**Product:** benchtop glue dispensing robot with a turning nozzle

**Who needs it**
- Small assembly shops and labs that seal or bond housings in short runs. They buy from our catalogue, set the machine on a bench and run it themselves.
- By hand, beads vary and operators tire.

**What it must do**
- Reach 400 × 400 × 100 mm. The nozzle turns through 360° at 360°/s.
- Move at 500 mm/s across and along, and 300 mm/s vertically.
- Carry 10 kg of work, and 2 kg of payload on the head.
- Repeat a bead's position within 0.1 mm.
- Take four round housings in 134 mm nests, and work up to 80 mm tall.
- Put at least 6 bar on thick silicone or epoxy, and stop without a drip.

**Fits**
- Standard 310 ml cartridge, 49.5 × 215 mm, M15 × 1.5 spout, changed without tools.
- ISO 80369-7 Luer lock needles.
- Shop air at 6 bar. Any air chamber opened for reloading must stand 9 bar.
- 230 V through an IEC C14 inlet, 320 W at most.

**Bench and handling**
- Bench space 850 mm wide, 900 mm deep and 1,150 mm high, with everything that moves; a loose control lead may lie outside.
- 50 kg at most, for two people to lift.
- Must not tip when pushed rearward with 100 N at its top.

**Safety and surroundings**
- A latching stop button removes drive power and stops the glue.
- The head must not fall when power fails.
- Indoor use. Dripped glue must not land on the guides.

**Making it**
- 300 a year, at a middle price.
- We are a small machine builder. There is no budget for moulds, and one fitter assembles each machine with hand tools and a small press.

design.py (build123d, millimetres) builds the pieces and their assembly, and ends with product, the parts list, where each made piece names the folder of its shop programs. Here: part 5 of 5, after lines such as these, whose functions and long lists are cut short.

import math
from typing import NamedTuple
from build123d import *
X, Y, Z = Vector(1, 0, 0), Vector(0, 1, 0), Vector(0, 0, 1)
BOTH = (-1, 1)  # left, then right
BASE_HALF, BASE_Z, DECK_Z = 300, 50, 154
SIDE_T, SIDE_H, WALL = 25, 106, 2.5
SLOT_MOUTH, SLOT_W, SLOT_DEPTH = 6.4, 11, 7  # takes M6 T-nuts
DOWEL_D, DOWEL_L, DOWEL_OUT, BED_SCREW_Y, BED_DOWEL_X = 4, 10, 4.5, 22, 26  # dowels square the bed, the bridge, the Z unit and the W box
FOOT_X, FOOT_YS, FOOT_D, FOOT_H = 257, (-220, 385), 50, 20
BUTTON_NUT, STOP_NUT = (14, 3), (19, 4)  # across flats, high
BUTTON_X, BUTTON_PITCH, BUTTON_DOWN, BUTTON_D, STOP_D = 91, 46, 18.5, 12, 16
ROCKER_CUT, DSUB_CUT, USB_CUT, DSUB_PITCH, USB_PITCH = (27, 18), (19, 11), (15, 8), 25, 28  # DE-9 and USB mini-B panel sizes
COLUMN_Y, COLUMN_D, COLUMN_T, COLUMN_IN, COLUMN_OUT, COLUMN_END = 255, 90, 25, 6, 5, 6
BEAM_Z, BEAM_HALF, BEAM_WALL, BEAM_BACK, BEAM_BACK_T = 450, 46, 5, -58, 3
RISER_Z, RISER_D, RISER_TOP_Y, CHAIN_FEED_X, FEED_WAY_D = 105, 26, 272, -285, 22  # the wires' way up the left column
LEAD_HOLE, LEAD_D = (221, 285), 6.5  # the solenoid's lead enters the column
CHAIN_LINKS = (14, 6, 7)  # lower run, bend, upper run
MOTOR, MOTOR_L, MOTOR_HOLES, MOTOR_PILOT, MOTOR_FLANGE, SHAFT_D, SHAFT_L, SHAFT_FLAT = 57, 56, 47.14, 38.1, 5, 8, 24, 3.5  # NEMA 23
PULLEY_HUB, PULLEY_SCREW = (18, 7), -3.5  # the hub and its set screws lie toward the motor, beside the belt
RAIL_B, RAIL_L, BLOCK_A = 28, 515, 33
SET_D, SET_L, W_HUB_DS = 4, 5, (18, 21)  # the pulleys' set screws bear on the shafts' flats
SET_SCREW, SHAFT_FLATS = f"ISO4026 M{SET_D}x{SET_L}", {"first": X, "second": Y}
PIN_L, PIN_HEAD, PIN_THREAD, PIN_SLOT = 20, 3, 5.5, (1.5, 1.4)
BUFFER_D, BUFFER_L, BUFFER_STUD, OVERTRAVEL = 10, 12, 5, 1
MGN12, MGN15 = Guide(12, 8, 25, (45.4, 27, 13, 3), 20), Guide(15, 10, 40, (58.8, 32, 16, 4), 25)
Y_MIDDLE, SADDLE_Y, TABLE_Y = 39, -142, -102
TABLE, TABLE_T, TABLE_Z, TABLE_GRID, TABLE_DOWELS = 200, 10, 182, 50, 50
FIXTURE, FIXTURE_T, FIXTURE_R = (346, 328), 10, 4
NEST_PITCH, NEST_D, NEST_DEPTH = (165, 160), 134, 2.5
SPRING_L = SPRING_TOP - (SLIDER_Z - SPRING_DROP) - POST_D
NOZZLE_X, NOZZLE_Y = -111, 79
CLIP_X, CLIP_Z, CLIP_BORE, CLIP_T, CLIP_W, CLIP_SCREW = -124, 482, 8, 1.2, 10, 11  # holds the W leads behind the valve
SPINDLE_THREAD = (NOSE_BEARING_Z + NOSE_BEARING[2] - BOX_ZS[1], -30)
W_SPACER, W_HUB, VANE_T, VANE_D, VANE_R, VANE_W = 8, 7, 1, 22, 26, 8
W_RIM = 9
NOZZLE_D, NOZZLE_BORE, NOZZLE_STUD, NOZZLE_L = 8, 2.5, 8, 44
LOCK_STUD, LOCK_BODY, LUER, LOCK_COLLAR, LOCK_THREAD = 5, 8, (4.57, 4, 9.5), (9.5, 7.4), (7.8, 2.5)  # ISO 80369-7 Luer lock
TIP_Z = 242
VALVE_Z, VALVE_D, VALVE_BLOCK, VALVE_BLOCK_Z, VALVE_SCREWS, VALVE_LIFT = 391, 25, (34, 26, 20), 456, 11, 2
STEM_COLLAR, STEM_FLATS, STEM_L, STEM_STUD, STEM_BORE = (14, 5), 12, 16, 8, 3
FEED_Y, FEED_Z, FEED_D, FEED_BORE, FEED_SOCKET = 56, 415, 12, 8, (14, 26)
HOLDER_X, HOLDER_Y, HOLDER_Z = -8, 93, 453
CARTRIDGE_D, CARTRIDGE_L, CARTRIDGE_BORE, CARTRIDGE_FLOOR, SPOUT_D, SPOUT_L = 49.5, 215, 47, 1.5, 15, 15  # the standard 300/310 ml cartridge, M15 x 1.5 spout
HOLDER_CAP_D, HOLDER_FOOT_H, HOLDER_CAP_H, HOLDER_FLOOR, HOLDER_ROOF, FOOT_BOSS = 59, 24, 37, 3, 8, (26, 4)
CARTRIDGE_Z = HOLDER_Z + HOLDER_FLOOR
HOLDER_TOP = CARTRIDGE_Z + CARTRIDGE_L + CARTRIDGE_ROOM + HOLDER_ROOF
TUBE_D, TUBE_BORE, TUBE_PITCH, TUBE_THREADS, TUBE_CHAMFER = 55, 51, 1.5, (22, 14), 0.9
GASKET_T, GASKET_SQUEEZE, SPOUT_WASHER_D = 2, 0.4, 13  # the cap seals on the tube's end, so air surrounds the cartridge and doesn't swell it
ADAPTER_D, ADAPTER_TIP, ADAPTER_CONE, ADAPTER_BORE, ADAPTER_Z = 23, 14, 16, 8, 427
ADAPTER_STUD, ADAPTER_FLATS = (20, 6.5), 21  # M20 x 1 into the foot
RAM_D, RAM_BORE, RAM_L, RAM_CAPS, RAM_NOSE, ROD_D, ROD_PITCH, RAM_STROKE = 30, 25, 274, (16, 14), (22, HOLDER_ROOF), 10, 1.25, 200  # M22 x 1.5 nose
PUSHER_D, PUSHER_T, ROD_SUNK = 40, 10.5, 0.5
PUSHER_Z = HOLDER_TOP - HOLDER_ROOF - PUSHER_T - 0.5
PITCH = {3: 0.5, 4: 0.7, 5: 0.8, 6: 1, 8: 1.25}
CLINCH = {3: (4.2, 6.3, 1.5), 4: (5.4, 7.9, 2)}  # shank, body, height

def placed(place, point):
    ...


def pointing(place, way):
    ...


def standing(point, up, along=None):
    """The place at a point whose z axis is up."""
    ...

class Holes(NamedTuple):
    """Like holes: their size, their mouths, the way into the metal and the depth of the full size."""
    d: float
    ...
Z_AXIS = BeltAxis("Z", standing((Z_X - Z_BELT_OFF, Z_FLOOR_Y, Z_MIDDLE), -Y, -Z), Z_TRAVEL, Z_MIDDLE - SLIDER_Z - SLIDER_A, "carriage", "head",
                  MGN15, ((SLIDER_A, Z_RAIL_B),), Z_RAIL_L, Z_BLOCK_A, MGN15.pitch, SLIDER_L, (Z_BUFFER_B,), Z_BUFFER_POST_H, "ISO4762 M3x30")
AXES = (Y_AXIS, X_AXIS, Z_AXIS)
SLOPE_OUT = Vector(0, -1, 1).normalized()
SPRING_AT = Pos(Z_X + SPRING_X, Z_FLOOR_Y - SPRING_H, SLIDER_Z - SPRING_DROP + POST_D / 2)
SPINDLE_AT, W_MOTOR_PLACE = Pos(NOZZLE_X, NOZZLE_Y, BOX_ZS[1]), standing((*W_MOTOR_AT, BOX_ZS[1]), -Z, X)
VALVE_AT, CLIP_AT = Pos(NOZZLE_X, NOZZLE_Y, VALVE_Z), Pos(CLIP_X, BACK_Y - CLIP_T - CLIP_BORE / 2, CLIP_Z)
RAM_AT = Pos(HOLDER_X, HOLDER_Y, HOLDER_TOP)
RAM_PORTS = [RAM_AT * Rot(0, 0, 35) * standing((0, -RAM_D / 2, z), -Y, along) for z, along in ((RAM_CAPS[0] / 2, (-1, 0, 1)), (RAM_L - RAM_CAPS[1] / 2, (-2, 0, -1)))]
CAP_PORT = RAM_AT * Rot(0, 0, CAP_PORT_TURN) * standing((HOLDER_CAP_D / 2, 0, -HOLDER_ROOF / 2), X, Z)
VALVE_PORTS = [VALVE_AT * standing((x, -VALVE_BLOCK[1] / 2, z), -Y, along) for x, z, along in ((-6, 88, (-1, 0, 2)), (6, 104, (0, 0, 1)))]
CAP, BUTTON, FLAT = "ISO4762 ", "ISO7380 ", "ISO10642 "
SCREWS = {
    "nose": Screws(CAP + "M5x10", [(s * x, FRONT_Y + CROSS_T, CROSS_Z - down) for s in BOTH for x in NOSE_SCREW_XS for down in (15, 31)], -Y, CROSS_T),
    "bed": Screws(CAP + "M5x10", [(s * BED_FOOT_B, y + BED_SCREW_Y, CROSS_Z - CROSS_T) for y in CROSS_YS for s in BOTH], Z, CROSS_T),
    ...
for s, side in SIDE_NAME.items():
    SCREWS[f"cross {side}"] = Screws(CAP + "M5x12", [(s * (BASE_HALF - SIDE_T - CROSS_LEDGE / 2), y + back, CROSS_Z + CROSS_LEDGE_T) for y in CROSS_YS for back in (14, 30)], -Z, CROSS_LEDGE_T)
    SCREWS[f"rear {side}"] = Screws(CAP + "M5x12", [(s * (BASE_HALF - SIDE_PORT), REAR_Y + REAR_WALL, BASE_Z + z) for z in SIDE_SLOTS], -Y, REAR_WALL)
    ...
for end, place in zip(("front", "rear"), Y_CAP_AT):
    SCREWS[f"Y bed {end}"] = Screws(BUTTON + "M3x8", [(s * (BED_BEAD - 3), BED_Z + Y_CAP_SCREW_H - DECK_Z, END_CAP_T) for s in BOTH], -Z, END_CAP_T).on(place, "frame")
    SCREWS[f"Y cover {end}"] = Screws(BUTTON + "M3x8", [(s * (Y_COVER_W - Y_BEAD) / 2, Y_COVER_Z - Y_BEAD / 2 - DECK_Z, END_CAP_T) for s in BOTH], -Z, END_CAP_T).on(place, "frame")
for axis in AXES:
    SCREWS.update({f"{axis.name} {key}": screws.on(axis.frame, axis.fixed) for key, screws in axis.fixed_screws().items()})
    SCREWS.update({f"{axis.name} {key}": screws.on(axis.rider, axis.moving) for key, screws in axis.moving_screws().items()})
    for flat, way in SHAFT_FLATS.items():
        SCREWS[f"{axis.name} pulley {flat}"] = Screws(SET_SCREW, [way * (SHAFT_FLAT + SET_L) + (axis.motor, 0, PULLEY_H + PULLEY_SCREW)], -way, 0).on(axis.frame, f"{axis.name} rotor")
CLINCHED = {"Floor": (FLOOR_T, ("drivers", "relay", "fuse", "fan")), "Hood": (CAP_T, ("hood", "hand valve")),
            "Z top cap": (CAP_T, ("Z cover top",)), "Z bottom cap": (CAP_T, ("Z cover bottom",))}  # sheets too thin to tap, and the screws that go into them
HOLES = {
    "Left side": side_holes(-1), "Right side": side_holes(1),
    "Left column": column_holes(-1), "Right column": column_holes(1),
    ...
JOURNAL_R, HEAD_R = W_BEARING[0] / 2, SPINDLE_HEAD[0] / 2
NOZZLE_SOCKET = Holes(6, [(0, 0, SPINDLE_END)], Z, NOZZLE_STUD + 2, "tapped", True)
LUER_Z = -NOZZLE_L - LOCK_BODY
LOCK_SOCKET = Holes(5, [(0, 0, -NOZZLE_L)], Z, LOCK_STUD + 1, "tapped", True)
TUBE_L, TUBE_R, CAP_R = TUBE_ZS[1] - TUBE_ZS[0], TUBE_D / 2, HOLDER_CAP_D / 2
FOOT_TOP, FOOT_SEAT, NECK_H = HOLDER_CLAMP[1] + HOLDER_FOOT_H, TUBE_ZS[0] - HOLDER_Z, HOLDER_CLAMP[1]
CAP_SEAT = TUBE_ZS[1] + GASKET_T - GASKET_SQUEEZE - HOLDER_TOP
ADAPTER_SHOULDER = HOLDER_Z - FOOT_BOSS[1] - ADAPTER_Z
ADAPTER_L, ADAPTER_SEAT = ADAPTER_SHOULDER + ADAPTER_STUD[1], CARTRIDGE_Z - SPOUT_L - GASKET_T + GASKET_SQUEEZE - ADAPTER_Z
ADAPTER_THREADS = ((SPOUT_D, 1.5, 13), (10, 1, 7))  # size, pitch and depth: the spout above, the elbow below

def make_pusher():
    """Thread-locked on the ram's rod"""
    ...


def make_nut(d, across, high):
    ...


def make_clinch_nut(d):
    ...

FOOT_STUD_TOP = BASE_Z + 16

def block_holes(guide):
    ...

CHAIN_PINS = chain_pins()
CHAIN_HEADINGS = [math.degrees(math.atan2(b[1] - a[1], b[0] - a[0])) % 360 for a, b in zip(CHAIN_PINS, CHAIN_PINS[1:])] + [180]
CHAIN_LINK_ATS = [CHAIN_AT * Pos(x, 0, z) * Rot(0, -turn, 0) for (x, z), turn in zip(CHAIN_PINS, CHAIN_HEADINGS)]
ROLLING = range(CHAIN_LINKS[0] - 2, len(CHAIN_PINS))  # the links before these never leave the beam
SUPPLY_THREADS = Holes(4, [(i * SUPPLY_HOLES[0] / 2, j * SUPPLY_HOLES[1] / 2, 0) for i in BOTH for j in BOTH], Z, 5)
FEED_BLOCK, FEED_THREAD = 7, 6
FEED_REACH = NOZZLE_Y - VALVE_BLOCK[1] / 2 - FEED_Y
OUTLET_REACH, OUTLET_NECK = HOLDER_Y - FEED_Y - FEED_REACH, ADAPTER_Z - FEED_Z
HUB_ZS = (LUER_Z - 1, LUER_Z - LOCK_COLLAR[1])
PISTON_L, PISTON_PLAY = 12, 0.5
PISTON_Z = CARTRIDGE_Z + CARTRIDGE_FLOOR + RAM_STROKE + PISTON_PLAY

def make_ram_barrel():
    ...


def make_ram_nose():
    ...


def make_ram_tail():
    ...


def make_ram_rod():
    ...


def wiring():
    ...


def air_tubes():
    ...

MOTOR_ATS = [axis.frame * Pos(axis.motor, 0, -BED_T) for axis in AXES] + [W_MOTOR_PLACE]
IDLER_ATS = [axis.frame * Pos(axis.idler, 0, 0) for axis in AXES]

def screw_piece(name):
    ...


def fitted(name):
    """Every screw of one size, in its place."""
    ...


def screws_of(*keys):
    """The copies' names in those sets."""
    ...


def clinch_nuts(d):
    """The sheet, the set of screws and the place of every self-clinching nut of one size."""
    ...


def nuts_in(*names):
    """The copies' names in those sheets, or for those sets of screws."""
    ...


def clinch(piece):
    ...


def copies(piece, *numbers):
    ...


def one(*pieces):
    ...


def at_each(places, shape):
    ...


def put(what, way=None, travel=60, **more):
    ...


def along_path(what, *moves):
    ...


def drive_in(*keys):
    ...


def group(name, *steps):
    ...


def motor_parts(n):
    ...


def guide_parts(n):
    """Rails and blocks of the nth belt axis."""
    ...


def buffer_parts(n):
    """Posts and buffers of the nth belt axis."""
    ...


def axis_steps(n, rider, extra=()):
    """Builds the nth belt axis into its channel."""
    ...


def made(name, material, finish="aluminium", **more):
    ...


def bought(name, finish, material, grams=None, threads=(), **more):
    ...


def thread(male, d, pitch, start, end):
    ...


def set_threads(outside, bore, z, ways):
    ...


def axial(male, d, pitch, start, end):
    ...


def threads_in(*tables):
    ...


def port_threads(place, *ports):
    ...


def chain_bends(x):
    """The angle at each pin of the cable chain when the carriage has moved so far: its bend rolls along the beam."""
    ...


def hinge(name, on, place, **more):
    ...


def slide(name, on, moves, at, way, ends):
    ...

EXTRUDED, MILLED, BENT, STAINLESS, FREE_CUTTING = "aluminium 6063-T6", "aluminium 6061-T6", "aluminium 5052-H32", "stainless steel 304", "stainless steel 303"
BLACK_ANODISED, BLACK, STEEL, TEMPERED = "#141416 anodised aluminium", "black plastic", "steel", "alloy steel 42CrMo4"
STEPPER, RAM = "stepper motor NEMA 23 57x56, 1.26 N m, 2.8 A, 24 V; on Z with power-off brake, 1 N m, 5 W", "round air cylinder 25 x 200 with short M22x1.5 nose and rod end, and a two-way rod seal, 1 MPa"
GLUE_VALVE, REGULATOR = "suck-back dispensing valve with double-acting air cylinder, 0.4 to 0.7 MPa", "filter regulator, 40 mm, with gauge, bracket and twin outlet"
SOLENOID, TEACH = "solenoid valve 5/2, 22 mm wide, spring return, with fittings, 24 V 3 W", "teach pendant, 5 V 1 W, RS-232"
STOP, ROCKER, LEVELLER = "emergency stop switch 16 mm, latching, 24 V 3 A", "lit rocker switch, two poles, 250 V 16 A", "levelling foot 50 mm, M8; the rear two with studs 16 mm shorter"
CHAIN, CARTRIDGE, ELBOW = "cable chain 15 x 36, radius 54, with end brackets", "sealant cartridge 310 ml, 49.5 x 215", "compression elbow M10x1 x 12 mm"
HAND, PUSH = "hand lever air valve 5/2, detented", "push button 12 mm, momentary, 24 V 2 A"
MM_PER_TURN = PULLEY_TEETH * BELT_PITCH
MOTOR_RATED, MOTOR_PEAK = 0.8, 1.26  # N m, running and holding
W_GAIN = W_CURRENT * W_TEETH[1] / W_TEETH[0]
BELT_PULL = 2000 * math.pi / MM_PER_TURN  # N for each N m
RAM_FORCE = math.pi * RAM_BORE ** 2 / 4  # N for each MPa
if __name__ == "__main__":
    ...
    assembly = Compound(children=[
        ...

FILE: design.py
        Pos(HOLDER_X, HOLDER_Y, PUSHER_Z) * make_pusher(),  # Pusher-1
        RAM_AT * make_ram_barrel(),  # Ram barrel-1
        RAM_AT * make_ram_nose(),  # Ram nose-1
        RAM_AT * make_ram_tail(),  # Ram tail-1
        RAM_AT * make_ram_rod(),  # Ram rod-1
        *at_each([at for _, _, at in clinch_nuts(3)], make_clinch_nut(3)),  # Clinch nut M3
        *at_each([at for _, _, at in clinch_nuts(4)], make_clinch_nut(4)),  # Clinch nut M4
        *at_each(SCREWS["chain head"].nut_places(), make_nut(4, 7, 3.2)),  # Chain nut
        *fitted("ISO10642 M4x12"),  # Countersunk screw M4x12
        *fitted("ISO4017 M4x20"),  # Hexagon screw M4x20
        *fitted("ISO4026 M4x5"),  # Set screw M4x5
        *fitted("ISO4026 M4x12"),  # Set screw M4x12
        *fitted("ISO4762 M3x6"),  # Cap screw M3x6
        *fitted("ISO4762 M3x8"),  # Cap screw M3x8
        *fitted("ISO4762 M3x10"),  # Cap screw M3x10
        *fitted("ISO4762 M3x20"),  # Cap screw M3x20
        *fitted("ISO4762 M3x22"),  # Cap screw M3x22
        *fitted("ISO4762 M3x25"),  # Cap screw M3x25
        *fitted("ISO4762 M3x30"),  # Cap screw M3x30
        *fitted("ISO4762 M4x8"),  # Cap screw M4x8
        *fitted("ISO4762 M4x10"),  # Cap screw M4x10
        *fitted("ISO4762 M4x12"),  # Cap screw M4x12
        *fitted("ISO4762 M4x14"),  # Cap screw M4x14
        *fitted("ISO4762 M4x30"),  # Cap screw M4x30
        *fitted("ISO4762 M5x10"),  # Cap screw M5x10
        *fitted("ISO4762 M5x12"),  # Cap screw M5x12
        *fitted("ISO4762 M5x16"),  # Cap screw M5x16
        *fitted("ISO4762 M6x12"),  # Cap screw M6x12
        *fitted("ISO7380 M3x5"),  # Button screw M3x5
        *fitted("ISO7380 M3x6"),  # Button screw M3x6
        *fitted("ISO7380 M3x8"),  # Button screw M3x8
        *fitted("ISO7380 M4x5"),  # Button screw M4x5
        *fitted("ISO7380 M4x6"),  # Button screw M4x6
        *fitted("ISO7380 M4x8"),  # Button screw M4x8
    ])

    worn_by = lambda body: screws_of(*(key for key, screws in SCREWS.items() if screws.body == body))
    axis_fixed = lambda n: [*guide_parts(n)[0], *buffer_parts(n)[0], *buffer_parts(n)[1], *copies("Idler bearing inner", 2 * n - 1, 2 * n),
                            *(f"{piece}-{n}" for piece in ("Motor stator", "Motor end", "Home sensor", "Tensioner", "Anchor", "Short spacer", "Long spacer", "Idler pin"))]
    axis_moving = lambda n: [*guide_parts(n)[1], *(f"{piece}-{n}" for piece in ("Belt clamp", "Grip plate", "Flag"))]
    closing = (CHAIN_LINKS[0] + 4, ROLLING[-1])
    bent = lambda k: CHAIN_HEADINGS[k - 1] - CHAIN_HEADINGS[k - 2]
    belts = ("Belt-1", "Belt-2", "Z belt-1")
    # Work: open the valve, run a bead round a nest with the nozzle turning, close, lift, and go on to the next nest.
    nest_x, nest_y, bead = [s * NEST_PITCH[0] / 2 - NOZZLE_X for s in BOTH], [NOZZLE_Y - TABLE_Y - s * NEST_PITCH[1] / 2 for s in (1, -1)], 45
    dip = TABLE_Z + TABLE_T + FIXTURE_T - NEST_DEPTH + 1 - TIP_Z

    def lap(x, y, ram):
        on = lambda turn: {"X": round(x - bead * math.cos(math.radians(turn)), 1), "Y": round(y + bead * math.sin(math.radians(turn)), 1), "W": turn - 180}
        return [{"move": {**on(0), "Z": 25}, "seconds": 0.8}, {"move": {"Z": dip, "valve": VALVE_LIFT}, "seconds": 0.7},
                *({"move": {**on(turn), "ram": round(ram - turn / 180, 2)}, "seconds": 0.14, "steady": True} for turn in range(30, 361, 30)), {"move": {"Z": 25, "valve": 0}, "seconds": 0.7}]

    def with_chain(steps):
        """Cuts each move of X into short ones, and rolls the cable chain along."""
        now, rest, out = {}, chain_bends(0), []
        for step in steps:
            start, goal = {joint: now.get(joint, 0) for joint in step["move"]}, step["move"]
            count = max(1, math.ceil(abs(goal.get("X", 0) - start.get("X", 0)) / 12))
            for k in range(1, count + 1):
                move = {joint: round(start[joint] + (goal[joint] - start[joint]) * k / count, 2) for joint in goal}
                if "X" in move:
                    bends = chain_bends(move["X"])
                    move.update({f"link {n}": round(bends[n - 1] - rest[n - 1], 3) for n in ROLLING if n not in closing})
                out.append({**step, "move": move, "seconds": round(step["seconds"] / count, 3), **({"steady": True} if count > 1 else {})})
            now.update(goal)
        return out

    product = {
        "name": "Benchtop cartridge dispensing robot, four axes",
        "yearly": 300,
        "pieces": {
            **{name: entry for piece in ("Left side", "Right side", "Cross member", "Nose", "Rear panel", "Left column", "Right column", "Beam", "X cover", "Y bed", "Y cover", "Z housing", "Z cover")
               for name, entry in made(piece, EXTRUDED).items()},
            **{name: entry for piece in ("Saddle", "Table", "Carriage", "Slider", "Belt clamp", "Anchor", "Buffer post", "Z buffer post", "Slide plate", "Back plate", "W plate", "W guard",
                                         "Sensor block", "Valve mount", "Holder arm", "Holder saddle", "Holder clamp", "Foot bar")
               for name, entry in made(piece, MILLED).items()},
            **{name: entry for piece in ("Column cap", "Z top cap", "Z bottom cap", "Hood", "W cover", "Retainer") for name, entry in made(piece, BENT).items()},
            **{name: entry for piece in ("Nose cap", "Rear cap", "Y cap", "Deck", "Flag", "Vane", "Valve shim") for name, entry in made(piece, STAINLESS, "stainless steel").items()},
            **made("Floor", "galvanised steel DX51D", "zinc steel"),
            **made("Rating plate", BENT, BLACK_ANODISED),
            **made("Fixture", "phenolic laminate", "#c4560e plastic"),
            **made("Motion board", "FR4", "green plastic"),
            **made("Balance spring", "spring steel", STEEL),
            **made("Feed tube", "PTFE", "#d5d7e0 plastic"),
            **made("Pusher", MILLED, threads=[axial(False, ROD_D, ROD_PITCH, PUSHER_T, 0)]),
            **made("Tensioner", MILLED, threads=threads_in(HOLES["Tensioner"][1])),
            **made("Idler pin", TEMPERED, "blackened steel", threads=[axial(True, 5, PITCH[5], PIN_THREAD - PIN_L, -PIN_L)]),
            **made("Spindle", FREE_CUTTING, "stainless steel", threads=[*threads_in(NOZZLE_SOCKET), axial(True, 12, 1, *SPINDLE_THREAD[::-1])]),
            **made("Nozzle", FREE_CUTTING, "stainless steel", threads=[axial(True, 6, 1, 2, NOZZLE_STUD), *threads_in(LOCK_SOCKET)]),
            **made("Swivel stem", FREE_CUTTING, "stainless steel", threads=[axial(True, 8, 1, 2, STEM_STUD)]),
            **made("Adapter", FREE_CUTTING, "stainless steel", threads=[axial(False, *ADAPTER_THREADS[0][:2], ADAPTER_L, ADAPTER_L - ADAPTER_THREADS[0][2]), axial(False, *ADAPTER_THREADS[1][:2], 0, ADAPTER_THREADS[1][2]),
                                                                        axial(True, ADAPTER_STUD[0], 1, ADAPTER_SHOULDER + 2, ADAPTER_L)]),
            **made("Holder tube", MILLED, BLACK_ANODISED, threads=[axial(True, TUBE_D, TUBE_PITCH, TUBE_THREADS[0], 0), axial(True, TUBE_D, TUBE_PITCH, TUBE_L - TUBE_THREADS[1], TUBE_L)]),

            **made("Holder foot", MILLED, BLACK_ANODISED, threads=[axial(False, TUBE_D, TUBE_PITCH, FOOT_TOP, FOOT_SEAT), axial(False, ADAPTER_STUD[0], 1, -FOOT_BOSS[1], HOLDER_FLOOR)]),
            **made("Holder cap", MILLED, BLACK_ANODISED, threads=[axial(False, TUBE_D, TUBE_PITCH, -HOLDER_CAP_H, CAP_SEAT), axial(False, RAM_NOSE[0], 1.5, 0, -HOLDER_ROOF), *threads_in(HOLES["Holder cap"][0])]),
            **{screw_piece(screws.name): {"bought": screws.name, "finish": "zinc steel"} for screws in SCREWS.values()},
            "Cap screw M5x12": {"bought": CAP + "M5x12", "finish": "blackened steel"},
            "Side strip": bought("slot cover strip for 6 mm slots, cut to length", "#b4b8be plastic", "PVC"),
            "Top strip": bought("slot cover strip for 4.5 mm slots, cut to length", "#b4b8be plastic", "PVC"),
            "T-nut": bought("T-slot nut M6 with spring ball", "zinc steel", STEEL, threads=[axial(False, 6, 1, -1, 0.4 - SLOT_DEPTH)]),
            **{f"{name} bush": bought(f"snap bush for a {d} mm hole in a {wall} mm wall", BLACK, "PA6")
               for name, d, wall in (("Beam", RISER_D, COLUMN_IN), ("Chain", FEED_WAY_D, BEAM_WALL), ("Lead", LEAD_D, COLUMN_OUT), ("Back", LEAD_D, BEAM_BACK_T))},
            "Riser bush": bought(f"long snap bush for a {RISER_D} mm hole in a {WALL} mm wall", BLACK, "PA6"),
            "Cable clip": bought(f"P-clip {CLIP_BORE} mm", "white plastic", "PA6"),
            "Warning label": bought("self-adhesive warning label 80 x 48", "#e9e6c8 plastic", "PVC"),
            "Foot": bought(LEVELLER, BLACK, "PA6", 30),
            "Foot stud": bought(LEVELLER, "zinc steel", STEEL, 28, [axial(True, 8, 1.25, FOOT_H + 6, FOOT_STUD_TOP)]),
            "Short foot stud": bought(LEVELLER, "zinc steel", STEEL, 21, [axial(True, 8, 1.25, FOOT_H + 6, BASE_Z)]),
            "Foot nut": {"bought": "ISO4032 M8"}, "Bar nut": {"bought": "ISO4032 M8"}, "Earth nut": {"bought": "ISO4032 M4"}, "Chain nut": {"bought": "ISO4032 M4"},
            **{f"Clinch nut M{d}": {"bought": f"CLINCH M{d}"} for d in CLINCH},
            "Button": bought(PUSH, "chrome", "stainless steel", 8, [axial(True, BUTTON_D, 1, 0, -14)]), "Button cap": bought(PUSH, "chrome", "stainless steel", 1),
            "Button nut": bought("panel nut M12x1, 14 across flats", "chrome", "brass", None, [axial(False, BUTTON_D, 1, 0, BUTTON_NUT[1])]),
            "Stop nut": bought("panel nut M16x1, 19 across flats", "chrome", "brass", None, [axial(False, STOP_D, 1, 0, STOP_NUT[1])]), "Spindle nut": {"bought": "ISO4035 M12x1"},
            "Stop switch": bought(STOP, BLACK, "PA6", 14, [axial(True, STOP_D, 1, 0, -14)]), "Stop mushroom": bought(STOP, "#d8182c plastic", "PA6", 4),
            "Mains switch": bought(ROCKER, BLACK, "PA6", 12), "Mains rocker": bought(ROCKER, "#a0141e plastic", "PC", 2),
            "Pendant socket": bought("D-sub socket DE-9 with riveted M3 nuts", BLACK, "PBT-GF30", 8, threads_in(Holes(3, [(s * DSUB_PITCH / 2, 0, -WALL) for s in BOTH], -Z, 4))),
            "USB socket": bought("USB mini-B panel socket with brass inserts", BLACK, "PBT-GF30", 8, threads_in(Holes(3, [(s * USB_PITCH / 2, 0, -WALL) for s in BOTH], -Z, 4))),
            "Pendant plug": bought("D-sub plug DE-9, moulded on its lead", BLACK, "PVC", 22),
            "Mains inlet": bought("IEC C14 inlet with 4 A slow fuse and mains filter, 250 V", BLACK, "PA6", 55),
            "Power supply": bought("enclosed power supply LRS-350-24, 230 V in, 24 V 14.6 A out", "aluminium", "aluminium", 760, threads_in(SUPPLY_THREADS)),
            "Stepper driver": bought("stepper driver DM542, 24 V 4.2 A", "#202226 paint", "aluminium", 280),
            "Stop relay": bought("flanged DC power relay, coil 24 V, contacts 70 A with 240 A inrush", BLACK, "PA6", 40),
            "Drive fuse": bought("blade fuse 10 A, 32 V, in a flanged holder", BLACK, "PA6", 15),
            "Fan": bought("fan 80 x 25, 24 V 2 W", BLACK, "PBT-GF30", 75),
            "Standoff": {"bought": "STANDOFF M3x8"}, "Earth stud": {"bought": "STUD M4x12"},
            "Earth tag": bought("six-way earth tag M4", "brass", "brass"), "Bond tag": bought("serrated ring tag M4", "brass", "brass"),
            "Pendant": bought(TEACH, "#1c1c20 plastic", "ABS", 340), "Pendant keypad": bought(TEACH, "#b9bec8 plastic", "PC", 15),
            "Pendant jog keys": bought(TEACH, "#4f93dc plastic", "PC", 5), "Pendant display": bought(TEACH, "#55595f plastic", "PC", 40),
            "Fixture dowel": {"bought": "ISO2338 6x12"}, **{f"{name} dowel": {"bought": f"ISO2338 {DOWEL_D}x{DOWEL_L}"} for name in ("Carriage", "Bed", "Column", "W")},
            "Chain link": bought(CHAIN, "#1d1d22 plastic", "PA6", 8), "Chain foot": bought(CHAIN, "#1d1d22 plastic", "PA6", 8),
            "Chain head": bought(CHAIN, "#1d1d22 plastic", "PA6", 6),
            "Regulator": bought(REGULATOR, "#8f9688 paint", "aluminium", 170), "Regulator knob": bought(REGULATOR, BLACK, "PA6", 30),
            "Filter bowl": bought(REGULATOR, "#a9ada6 plastic", "PC", 25), "Gauge": bought(REGULATOR, "#202024 paint", STEEL, 45),
            "Solenoid valve": bought(SOLENOID, "aluminium", "aluminium", 150), "Solenoid coil": bought(SOLENOID, BLACK, "PA6", 70),
            "Ram regulator": bought("miniature relieving regulator with gauge and 4 mm fittings, 0.05 to 0.7 MPa", "#d9dad6 plastic", "PBT-GF30", 50),
            "Dump valve": bought("solenoid valve 3/2, direct acting, normally closed, with silencer and 4 mm fittings, 24 V 3 W", "aluminium", "aluminium", 80),
            "Hand valve": bought(HAND, "#2a2b30 paint", "aluminium", 100), "Hand lever": bought(HAND, BLACK, "PA6", 5),
            "Rail": bought(f"linear guide MGN12H x {RAIL_L}", STEEL, STEEL, 335), "Block": bought(f"linear guide MGN12H x {RAIL_L}", STEEL, STEEL, 54, threads_in(block_holes(MGN12))),
            "Z rail": bought("linear guide MGN15H x 220", STEEL, STEEL, 233), "Z block": bought("linear guide MGN15H x 220", STEEL, STEEL, 92, threads_in(block_holes(MGN15))),
            "Buffer": bought("polyurethane buffer 10 x 12, 90 Shore A, with M3 stud", "black rubber", "TPU", 2, [axial(True, 3, 0.5, 0, -BUFFER_STUD)]),
            "Motor stator": bought(STEPPER, "#1b1b1d paint", STEEL, 500), "Motor end": bought(STEPPER, "aluminium", "aluminium", 20), "Motor rotor": bought(STEPPER, STEEL, STEEL, 180),
            "Z brake": bought(STEPPER, "#1b1b1d paint", STEEL, 250),
            "Drive pulley": bought("toothed pulley HTD 3M, 20 teeth, 8 bore, with hub", "aluminium", "aluminium", None, set_threads(PULLEY_HUB[0], SHAFT_D, PULLEY_SCREW, SHAFT_FLATS.values())),
            "Idler": bought("toothed idler HTD 3M, 20 teeth, 13 bore", "aluminium", "aluminium"),
            "Belt": bought("open toothed belt HTD 3M-15, steel cord, cut to 364 teeth", "black rubber", "TPU"),
            "Z belt": bought("open toothed belt HTD 3M-15, steel cord, cut to 164 teeth", "black rubber", "TPU"),
            "Grip plate": bought("belt grip plate HTD 3M-15", "aluminium", "aluminium"),
            "Home sensor": bought("slotted optical sensor, 5 V 15 mA, NPN", BLACK, "PC", 3),
            "Idler bearing inner": {"bought": "BEARING 695"}, "Idler bearing outer": {"bought": "BEARING 695"},
            "W bearing inner": {"bought": "BEARING 6901"}, "W bearing outer": {"bought": "BEARING 6901"},
            "Nose bearing inner": {"bought": "BEARING 6900"}, "Nose bearing outer": {"bought": "BEARING 6900"},
            "Wave washer": bought("bearing preload wave washer 16 x 21.5, of 0.3 strip, 2.0 high free, 50 N at 1.5", STEEL, "spring steel", flexible=True),
            "Short spacer": bought("bearing spacer 5 x 7.5 x 1.5", STEEL, STEEL), "Long spacer": bought("bearing spacer 5 x 7.5 x 6", STEEL, STEEL),
            "Spindle spacer": bought("bearing spacer 12 x 15 x 8", STEEL, STEEL),
            "Spring post": bought("tension spring post M4 x 16", STEEL, STEEL, None, [axial(True, 4, 0.7, 0, -5)]),
            "W motor pulley": bought("toothed pulley GT2, 20 teeth, 8 bore", "aluminium", "aluminium", None, set_threads(W_HUB_DS[0], SHAFT_D, -(W_RIM + W_HUB) / 2, SHAFT_FLATS.values())),
            "Spindle pulley": bought("toothed pulley GT2, 40 teeth, 12 bore", "aluminium", "aluminium", None, set_threads(W_HUB_DS[1], 2 * JOURNAL_R, -(W_RIM + W_HUB) / 2, [X])),
            "W belt": bought("toothed belt GT2-6 x 160", "black rubber", "rubber CR"),
            "Luer lock": bought("male Luer lock fitting M5, 20 bar", "stainless steel", "stainless steel", None,
                                [axial(True, LOCK_SOCKET.d, PITCH[LOCK_SOCKET.d], -NOZZLE_L, LOCK_STUD - NOZZLE_L), axial(False, *LOCK_THREAD, HUB_ZS[1], LUER_Z)]),
            "Needle": bought("tapered dispensing tip 18G, Luer lock", "#d8372a plastic", "PP", None, [axial(True, *LOCK_THREAD, *HUB_ZS[::-1])]),
            "Glue valve": bought(GLUE_VALVE, "aluminium", "aluminium", 200, [axial(False, 8, 1, 0, STEM_STUD + 1), thread(False, 10, 1, (0, -VALVE_BLOCK[1] / 2, FEED_Z - VALVE_Z), (0, -6, FEED_Z - VALVE_Z)), *port_threads(VALVE_AT, *VALVE_PORTS)]),
            "Valve needle": bought(GLUE_VALVE, "stainless steel", "stainless steel", 20),
            "Swivel seal": bought("rotary lip seal 6 x 10 x 3.5, 15 bar", "black rubber", "rubber FKM"), "V-ring": bought("V-ring V-16A", "black rubber", "rubber FKM"),
            "Guide bush": bought("sintered bush 6 x 10 x 4", "bronze", "sintered bronze"),
            "Air elbow": bought("push-in elbow M5 x 4 mm", "#dcdcd8 plastic", "PBT-GF30", 4, [axial(True, 5, 0.8, 0, -4)]),
            "Y fitting": bought("push-in Y fitting 4 mm", "#1c2250 plastic", "PBT-GF30", 5),
            "Feed elbow": bought(ELBOW, "brass", "brass", None, [axial(True, 10, 1, -FEED_REACH, -FEED_REACH - FEED_THREAD)]), "Feed nut": bought(ELBOW, "chrome", "brass"),
            "Outlet elbow": bought("street elbow M10x1", "stainless steel", "stainless steel", None,
                                   [axial(True, 10, 1, OUTLET_NECK, OUTLET_NECK + FEED_THREAD), thread(False, 10, 1, (0, -OUTLET_REACH, 0), (0, FEED_THREAD + 1 - OUTLET_REACH, 0))]),
            "Cartridge": bought(CARTRIDGE, "white plastic", "HDPE", 25, [axial(True, SPOUT_D, 1.5, 0, 3 - SPOUT_L)]),
            "Cap gasket": bought(f"flat gasket {TUBE_BORE} x {TUBE_D} x {GASKET_T}", "black rubber", "rubber NBR"),
            "Spout washer": bought(f"flat gasket {ADAPTER_BORE} x {SPOUT_WASHER_D} x {GASKET_T}", "black rubber", "rubber FKM"),
            "Cartridge piston": bought(CARTRIDGE, "white plastic", "HDPE", 6),
            "Ram barrel": bought(RAM, "#dfe1e4 paint", "aluminium", 150), "Ram tail": bought(RAM, "#3d5a6c paint", "aluminium", 40, port_threads(RAM_AT, RAM_PORTS[1])),
            "Ram nose": bought(RAM, "#3d5a6c paint", "aluminium", 35, [axial(True, RAM_NOSE[0], 1.5, 0, -HOLDER_ROOF), *port_threads(RAM_AT, RAM_PORTS[0])]),
            "Ram rod": bought(RAM, "chrome", STEEL, 190, [axial(True, ROD_D, ROD_PITCH, PUSHER_Z + PUSHER_T - HOLDER_TOP, PUSHER_Z + ROD_SUNK - HOLDER_TOP)]),
        },
        "bodies": {
            "frame": one("Left side"),
            "table": [*one("Saddle", "Table", "Fixture"), *copies("Fixture dowel", 1, 2), *axis_moving(1), *worn_by("table")],
            "carriage": [*one("Carriage", "Z housing", "Z cover", "Z top cap", "Z bottom cap", "Hood", "Hand valve", "Hand lever", "Chain head", "Z belt", "Z brake", "Spring post", "Balance spring"),
                         *copies("Carriage dowel", 1, 2), *copies("Chain nut", 1, 2), *nuts_in("Hood", "Z top cap", "Z bottom cap"), *axis_moving(2), *axis_fixed(3), *worn_by("carriage")],
            "head": [*one("Slider", "Slide plate", "Back plate", "W plate", "W cover", "W guard", "Retainer", "W belt", "Sensor block", "Cable clip", "Valve mount", "Valve shim", "Glue valve", "Swivel stem",
                          "Y fitting", "Feed tube", "Outlet elbow", "Adapter", "Holder arm", "Holder saddle", "Holder clamp", "Holder foot", "Holder tube", "Holder cap", "Cap gasket", "Cartridge",
                          "Spout washer", "W bearing outer", "Nose bearing outer", "Wave washer", "Ram barrel", "Ram nose", "Ram tail"), "Spring post-2", "Motor stator-4", "Motor end-4", "Home sensor-4",
                     *copies("W dowel", 1, 2), *copies("Air elbow", *range(1, 6)), *copies("Feed elbow", 1, 2), *copies("Feed nut", 1, 2), *axis_moving(3), *worn_by("head")],
            "nozzle": [*one("Spindle", "Spindle spacer", "Spindle pulley", "Vane", "Spindle nut", "Nozzle", "Luer lock", "Needle", "W bearing inner", "Nose bearing inner",
                            "Swivel seal", "Guide bush", "V-ring"), *worn_by("nozzle")],
            "W rotor": ["Motor rotor-4", "W motor pulley-1", *worn_by("W rotor")],
            **{f"{axis.name} rotor": [f"Motor rotor-{n}", f"Drive pulley-{n}", *worn_by(f"{axis.name} rotor")] for n, axis in enumerate(AXES, 1)},
            **{f"{axis.name} idler": [f"Idler-{n}", *copies("Idler bearing outer", 2 * n - 1, 2 * n)] for n, axis in enumerate(AXES, 1)},
            **{f"link {k}": [f"Chain link-{k}"] for k in ROLLING},
            "ram": one("Ram rod", "Pusher"), "piston": one("Cartridge piston"), "valve needle": one("Valve needle"),
        },
        "joins": [
            *([f"Side strip-{k}", f"{'Left' if k < 3 else 'Right'} side-1", "snap"] for k in range(1, 5)), ["Top strip-1", "Left side-1", "snap"], ["Top strip-2", "Right side-1", "snap"],
            *([f"{name} bush-1", "Left column-1", "snap"] for name in ("Beam", "Lead")), ["Riser bush-1", "Left side-1", "snap"], *([f"{name} bush-1", "Beam-1", "snap"] for name in ("Chain", "Back")),
            ["Mains switch-1", "Nose-1", "snap"], ["Pendant plug-1", "Pendant socket-1", "press"], ["Pendant-1", "Deck-1", "rests"], ["Pendant-1", "Nose-1", "rests"],
            *([f"Standoff-{k}", "Floor-1", "press"] for k in range(1, 7)), ["Earth stud-1", "Floor-1", "press"], *([f"Earth stud-{k + 1}", f"Deck-{k}", "press"] for k in (1, 2)),
            ["Rating plate-1", "X cover-1", "glue"], ["Warning label-1", "X cover-1", "glue"],
            *([f"Bed dowel-{k}", f"Cross member-{k}", "press"] for k in (1, 2)), *([f"W dowel-{k}", "Back plate-1", "press"] for k in (1, 2)),
            *([f"Column dowel-{k}", f"{'Left' if k < 4 else 'Right'} column-1", "press"] for k in range(1, 7)),
            *([nut, f"{piece}-1", "press"] for piece in CLINCHED for nut in nuts_in(piece)),
            *([f"Fixture dowel-{k}", "Table-1", "press"] for k in (1, 2)), *([f"Carriage dowel-{k}", "Carriage-1", "press"] for k in (1, 2)),
            *([f"Idler bearing outer-{k}", f"Idler-{(k + 1) // 2}", "press"] for k in range(1, 7)),
            ["Holder foot-1", "Holder clamp-1", "clamp"],
            *([piece, "Spindle-1", "press"] for piece in one("Nose bearing inner", "Guide bush", "V-ring")),
            *([f"Feed nut-{k}", "Feed tube-1", "crimp"] for k in (1, 2)),
        ],
        "joints": [
            *(slide(axis.name, axis.fixed, axis.moving, placed(axis.rider, (0, axis.rails[0][1], axis.seat)), -axis.along, (axis.at - axis.travel / 2, axis.at + axis.travel / 2)) for axis in AXES),
            hinge("W", "head", SPINDLE_AT, moves="nozzle", range=[-180, 180]), hinge("W rotor", "head", Pos(W_MOTOR_PLACE.position)),
            *(hinge(f"{axis.name} rotor", axis.fixed, at) for axis, at in zip(AXES, MOTOR_ATS)), *(hinge(f"{axis.name} idler", axis.fixed, at) for axis, at in zip(AXES, IDLER_ATS)),
            slide("ram", "head", "ram", RAM_AT.position, Z, (-RAM_STROKE, 0)), slide("piston", "head", "piston", (HOLDER_X, HOLDER_Y, PISTON_Z), Z, (-RAM_STROKE - PISTON_PLAY, PISTON_PLAY)),
            *(hinge(f"link {k}", f"link {k - 1}" if k > ROLLING[0] else "frame", standing(CHAIN_LINK_ATS[k - 1].position, -Y), limp=True,
                    range=[round(-bent(k) - 0.5 * (k > ROLLING[0]), 1), round(180 / CHAIN_LINKS[1] + 1 - bent(k), 1)]) for k in ROLLING),
            slide("valve", "head", "valve needle", VALVE_AT.position, Z, (0, VALVE_LIFT)),
        ],
        "couples": [
            *({"follows": f"{axis.name} rotor", "drive": axis.name, "ratio": 360 / MM_PER_TURN, "between": [f"Drive pulley-{n}", f"Belt clamp-{n}"], "belt": belts[n - 1]} for n, axis in enumerate(AXES, 1)),
            *({"follows": f"{axis.name} idler", "drive": f"{axis.name} rotor", "between": [f"Idler-{n}", f"Drive pulley-{n}"], "belt": belts[n - 1]} for n, axis in enumerate(AXES, 1)),
            {"follows": "W rotor", "drive": "W", "between": ["W motor pulley-1", "Spindle pulley-1"], "belt": "W belt-1"},
        ],
        "followers": [{"joint": "piston", "between": ["Cartridge piston-1", "Pusher-1"], "toward": 1}],  # the glue's pressure holds it against the pusher
        "loops": [{"between": [f"link {ROLLING[-1]}", "carriage"], "at": list(CHAIN_LINK_ATS[-1].position), "axis": [0, -1, 0]}],
        "springs": [{"copy": "Balance spring-1", "from": ["carriage", list(placed(SPRING_AT, (0, 0, SPRING_L)))], "to": ["head", list(SPRING_AT.position)]}],
        "drives": [
            *({"joint": axis.name, "by": [f"Motor stator-{n}", f"Motor rotor-{n}"], "rated": round(MOTOR_RATED * BELT_PULL), "peak": math.floor(MOTOR_PEAK * BELT_PULL), "speed": speed, "brake": axis is Z_AXIS}
              for n, (axis, speed) in enumerate(zip(AXES, (500, 500, 300)), 1)),
            {"joint": "W", "by": ["Motor stator-4", "Motor rotor-4"], "rated": round(W_GAIN * MOTOR_RATED, 2), "peak": round(W_GAIN * MOTOR_PEAK, 2), "speed": 360},
            {"joint": "ram", "by": ["Ram barrel-1", "Ram rod-1"], "rated": math.floor(0.6 * RAM_FORCE), "peak": math.floor(0.7 * RAM_FORCE), "speed": 50},
            {"joint": "valve", "by": ["Glue valve-1", "Valve needle-1"], "rated": 70, "peak": 120, "speed": 100},
        ],
        "tools": [{"on": "Needle-1", "at": [NOZZLE_X, NOZZLE_Y, TIP_Z], "payload_kg": 2}, {"on": "Fixture-1", "at": [0, TABLE_Y, TABLE_Z + TABLE_T + FIXTURE_T], "payload_kg": 10}],
        "carries": [{"on": ["Fixture-1"], "newtons": 98}],
        # Mains, 230 V 1.4 A: fused filter inlet -> rocker (both poles) -> power supply, all in sheathed cable.
        # Earth: from the inlet to its own stud on the floor, and on to the supply and its 0 V, the nose, the rear panel and both decks. The bridge and the head carry only 24 V.
        # 24 V 14.6 A from the supply: 1 A to the motion board; 8 A through a 10 A fuse and the stop relay's contacts to the four drivers, in a chain of 1.5 mm2 cable.
        # 0 V: the board and the drivers' two-core chain each return to a minus terminal of the supply by a lead of their own.
        # 5 V 1 A and 3.3 V from the board's converters: controller, drivers' inputs, four home sensors and pendant.
        # Y, X, Z motors at 2.8 A, W at 1 A: each from its own driver (4.2 A) on 4 x 0.75 mm2; each driver takes step and direction from its own plug on the board.
        # Y, X, Z, W home sensors: each on three cores to its own input. X, Z and W leads climb the left column; Z and W go on through the cable chain.
        # Stop button: in the 24 V feed of the relay's coil, the Z brake and both solenoids, so it cuts the drivers, brakes the head, shuts the glue valve and vents the ram.
        # It also gates the step outputs off, whatever the relay does. The board reads the button and the relay's output, and allows no reset if the contacts have stuck.
        # Z brake, 0.2 A: a switched output, through the cable chain. Dump valve, 0.13 A: a switched output, through the beam; with it the board starts and stops the ram.
        # Purge, home, pause and start buttons: inputs on the board. Glue solenoid, 0.13 A: a switched output. Fan, 0.1 A: on the board's 24 V.
        # The stop button's lead ends in a JST VH plug, the fan's in a JST PH, the relay output's in a Micro-Fit 3.0 and the relay coil's in a two-pole JST XH.
        # The leads of the Z brake, the glue solenoid and the dump valve share one six-pole JST XH plug, so that no coil can be swapped for another.
        # Air, 0.6 MPa: regulator -> solenoid -> both ports of the glue valve.
        # Air, 0.05 to 0.6 MPa: regulator -> ram regulator -> dump valve -> hand valve -> the ram's top and the holder's cap, or the ram's nose.
        # Glue, up to 0.74 MPa (0.14 from the ram, 0.6 from the air): cartridge -> adapter -> feed tube -> valve -> swivel -> spindle -> needle.
        # To change the cartridge, the hand valve vents the holder and draws the ram back; the cap comes off, and the cartridge is screwed out by hand.
        "cables": wiring() + air_tubes(),
        "order": [
            # The bed's dowels set the cross members' distance before the sides are screwed to them.
            put("Cross member-1"), put("Bed dowel-1", Z, 20), put("Y bed-1", Z),
            group("rear member", put("Cross member-2"), put("Bed dowel-2", Z, 20)), put("@rear member", -Z), *drive_in("bed"),
            put("Left side-1", -X), put("Right side-1", X), *drive_in("cross left", "cross right"),
            *axis_steps(1, "Saddle-1"),
            group("nose", put("Nose-1"), *(put([f"Button-{k}", f"Button cap-{k}"], SLOPE_OUT, 30) for k in range(1, 5)), put(one("Stop switch", "Stop mushroom"), SLOPE_OUT, 40),
                  put([*copies("Button nut", 1, 2, 3, 4), "Stop nut-1"], -SLOPE_OUT, 70),
                  put(one("Mains switch", "Mains rocker"), -Y, 40), put(one("Pendant socket", "USB socket"), Y, 60), put("Bond tag-1", Y, 10), *drive_in("dsub", "usb", "nose bond"),
                  put("Nose cap-1", -X, 20), put("Nose cap-2", X, 20), *drive_in("nose cap left", "nose cap right")),
            put("@nose", -Y), along_path(screws_of("nose")[:4], Y * 35, X * 30), along_path(screws_of("nose")[4:], Y * 35, -X * 30),
            put(copies("T-nut", 1, 3, 5, 7), Y, 120), put(copies("T-nut", 2, 4, 6, 8), Y, 90),
            group("right column", put("Right column-1"), put(copies("Column dowel", 4, 5, 6), -X, 20)), put("@right column", X, 30), *drive_in("column right"),
            group("X axis", put("Beam-1"), put("Chain bush-1", Z, 20), put("Back bush-1", Y, 20), *axis_steps(2, "Carriage-1"), put(copies("Carriage dowel", 1, 2), -Y, 20)), along_path("@X axis", -X * 10, Z * 110), *drive_in("beam right"),
            group("left column", put("Left column-1"), put(["Beam bush-1", *copies("Column dowel", 1, 2, 3)], X, 20), put("Lead bush-1", -X, 20)), put("@left column", -X, 30), *drive_in("column left", "beam left"),
            along_path("Riser bush-1", X * 90, Z * 120), put(copies("Column cap", 1, 2), Z, 20), *drive_in("column cap left", "column cap right"),
            put(copies("Side strip", 1, 2), -X, 20), put(copies("Side strip", 3, 4), X, 20), put(copies("Top strip", 1, 2), Z, 20),
            group("electrics", put("Floor-1"), *clinch("Floor"), put([*copies("Standoff", *range(1, 7)), "Earth stud-1"], -Z, 20), put("Earth tag-1", Z, 20), put("Earth nut-1", Z, 20),
                  put([*one("Power supply", "Stop relay", "Drive fuse", "Fan", "Motion board"), *copies("Stepper driver", 1, 2, 3, 4)], Z, 50), *drive_in("supply", "drivers", "relay", "fuse", "fan", "board")),
            put("@electrics", -Z, 60), *drive_in("floor left", "floor right"),
            put(copies("Foot bar", 1, 2), -Z, 30), *drive_in("foot bar left", "foot bar right"),
            *(step for k in range(1, 5) for step in (group(f"foot {k}", put([f"Foot-{k}", f"Foot stud-{k}" if k < 3 else f"Short foot stud-{k - 2}"]), put(f"Foot nut-{k}", Z, 30)), put(f"@foot {k}", -Z, 30))),
            put(copies("Bar nut", 1, 2), Z, 30),
            # The base is wired from above while it is open.
            *(step for k in (1, 2) for step in (group(f"deck {k}", put(f"Deck-{k}"), put(f"Earth stud-{k + 1}", Z, 20), put(f"Bond tag-{k + 2}", -Z, 20), put(f"Earth nut-{k + 1}", -Z, 20)),
                                                put(f"@deck {k}", Y, 630))),
            group("rear", put("Rear panel-1"), put("Mains inlet-1", Y, 70), put("Bond tag-2", -Y, 10), *drive_in("inlet", "rear bond"), put("Rear cap-1", -X, 20), put("Rear cap-2", X, 20), *drive_in("rear cap left", "rear cap right")),
            put("@rear", Y, 80), *drive_in("rear left", "rear right"),
            put("Y cover-1", Z), put("Y cap-1", -Y, 30), put("Y cap-2", Y, 30), *drive_in("Y bed front", "Y cover front", "Y bed rear", "Y cover rear"),
            put("X cover-1", -Y, 30), *drive_in("X cover"), put(one("Rating plate", "Warning label"), -Y, 20),
            put("Z housing-1", -Y, 30), *drive_in("hanger left", "hanger right"), put("Spring post-1", -Y),
            group("slider", put("Slider-1"), put("Spring post-2", Y, 30)),
            *axis_steps(3, "@slider", [put("Balance spring-1", -Y)]),
            group("hood", put("Hood-1"), *clinch("Hood")), group("Z bottom", put("Z bottom cap-1"), *clinch("Z bottom cap")),
            group("Z top", put("Z top cap-1"), *clinch("Z top cap"), put("@hood", -Z, 30), *drive_in("hood"), put(one("Hand valve", "Hand lever"), -X, 30), *drive_in("hand valve")),
            group("chain", put("Chain foot-1"), *(put(link, in_place="opened") for link in (*copies("Chain link", *range(1, len(CHAIN_PINS))), "Chain head-1"))),
            put("@chain", Y), *drive_in("chain foot"), put("@Z top", Z, 100), *drive_in("Z top cap", "chain head"), put(copies("Chain nut", 1, 2), -Z, 25), put("@Z bottom", -Z, 30), *drive_in("Z bottom cap"),
            put("Z cover-1", -Y, 30), *drive_in("Z cover top", "Z cover bottom"), put("Slide plate-1", -Y, 30), *drive_in("slide plate"),
            group("W motor", put(motor_parts(4)), put("W motor pulley-1", -Z, 30), *drive_in("W pulley first", "W pulley second")),
            group("back", put("Back plate-1"), put(copies("W dowel", 1, 2), -Y, 20), put("Sensor block-1", -Y), put("Home sensor-4", -Y), *drive_in("W sensor"), put(one("Valve mount", "Cable clip"), -Y), *drive_in("mount", "clip")),
            group("spindle", put("Spindle-1"), put("Swivel seal-1", Z, 20), put("Guide bush-1", Z, 20), put("V-ring-1", Z, 20)),
            group("guard", put("W guard-1"), put("Wave washer-1", Z, 20)),
            group("W unit", put("W plate-1"), put(one("W bearing outer", "W bearing inner"), Z, 25), put("Retainer-1", Z, 20), *drive_in("retainer"),
                  put("@spindle", Z, 80), put("Spindle spacer-1", -Z), put("Spindle pulley-1", -Z), put("Vane-1", -Z), put("Spindle nut-1", -Z), *drive_in("spindle pulley"),
                  # The closed belt goes over the flanges with the motor lifted off its spigot and pushed toward the spindle.
                  put("@W motor", Z, 40), put("W belt-1", in_place="wound"), *drive_in("W motor"), put(one("Nose bearing outer", "Nose bearing inner"), -Z, 30),
                  put("@guard", -Z, 30), put("@back", Y, 90), *drive_in("W plate", "guard"), put("W cover-1", -Y, 100), *drive_in("box front", "box left", "box right")),
            put("@W unit", -Y, 30), *drive_in("back plate"),
            group("valve", put(one("Glue valve", "Valve needle")), put("Swivel stem-1", -Z, 20), put(one("Feed elbow", "Feed nut"), -Y, 20), put(copies("Air elbow", 1, 2), -Y, 20)),
            put("@valve", Z, 130), put("Valve shim-1", Z, 100), *drive_in("valve"), put("Nozzle-1", -Z, 20), put("Luer lock-1", -Z, 15), put("Needle-1", -Z, 15),
            group("holder", put("Holder arm-1"), put("Holder saddle-1", -Y, 20), *drive_in("holder saddle"), put("Holder foot-1", Z, 30), put("Holder clamp-1", -Y, 30), *drive_in("holder clamp"),
                  put("Holder tube-1", Z, 30), put("Adapter-1", -Z, 30), put("Spout washer-1", Z, 230), put("Outlet elbow-1", -Z, 20), put(["Feed elbow-2", "Feed nut-2"], -Y, 20), put("Feed tube-1", -X, 20)),
            put("@holder", X, 60), *drive_in("arm"), put(one("Cartridge", "Cartridge piston"), Z, 230),
            group("ram", put(one("Ram barrel", "Ram nose", "Ram tail", "Ram rod")), put("Holder cap-1", -Z, 40), put("Cap gasket-1", -Z, 40), put("Pusher-1", -Z, 40), put("Air elbow-5", pointing(CAP_PORT, Z), 10),
                  put(copies("Air elbow", 3, 4), pointing(RAM_PORTS[0], Z), 20)),
            put("@ram", Z, 40), put("Y fitting-1", -X, 30),
            put(one("Regulator", "Regulator knob", "Filter bowl", "Gauge"), -X, 30), put(one("Solenoid valve", "Solenoid coil"), -X, 30), *drive_in("regulator", "solenoid"),
            put(one("Ram regulator", "Dump valve"), Y, 30), *drive_in("ram regulator", "dump valve"),
            put("Table-1", Z, 30), *drive_in("table"), put(copies("Fixture dowel", 1, 2), Z, 20), put("Fixture-1", Z, 20), *drive_in("fixture"),
            put(one("Pendant", "Pendant keypad", "Pendant jog keys", "Pendant display"), -Y, 200), put("Pendant plug-1", -Y, 20),
        ],
        "show": with_chain([*lap(nest_x[0], nest_y[0], 0), *lap(nest_x[1], nest_y[1], -2), {"move": {"X": 0, "Y": 0, "Z": 0, "W": 0}, "seconds": 1}]),
        "spec": {"grams": 42800,
                 "volts": 230, "watts": 320, "loads": [{"in": "Holder tube-1", "bar": 9}, {"on": "Ram tail-1", "newtons": 100, "way": [0, 1, 0]}],
                 "flows": [{"of": "glue", "bar": 7.4, "in": [HOLDER_X, HOLDER_Y, CARTRIDGE_Z - 5], "out": [NOZZLE_X, NOZZLE_Y, TIP_Z + 3],
                            "open": {"valve": VALVE_LIFT}, "shut": {"valve": 0}, "bore": 0.8}]},
    }
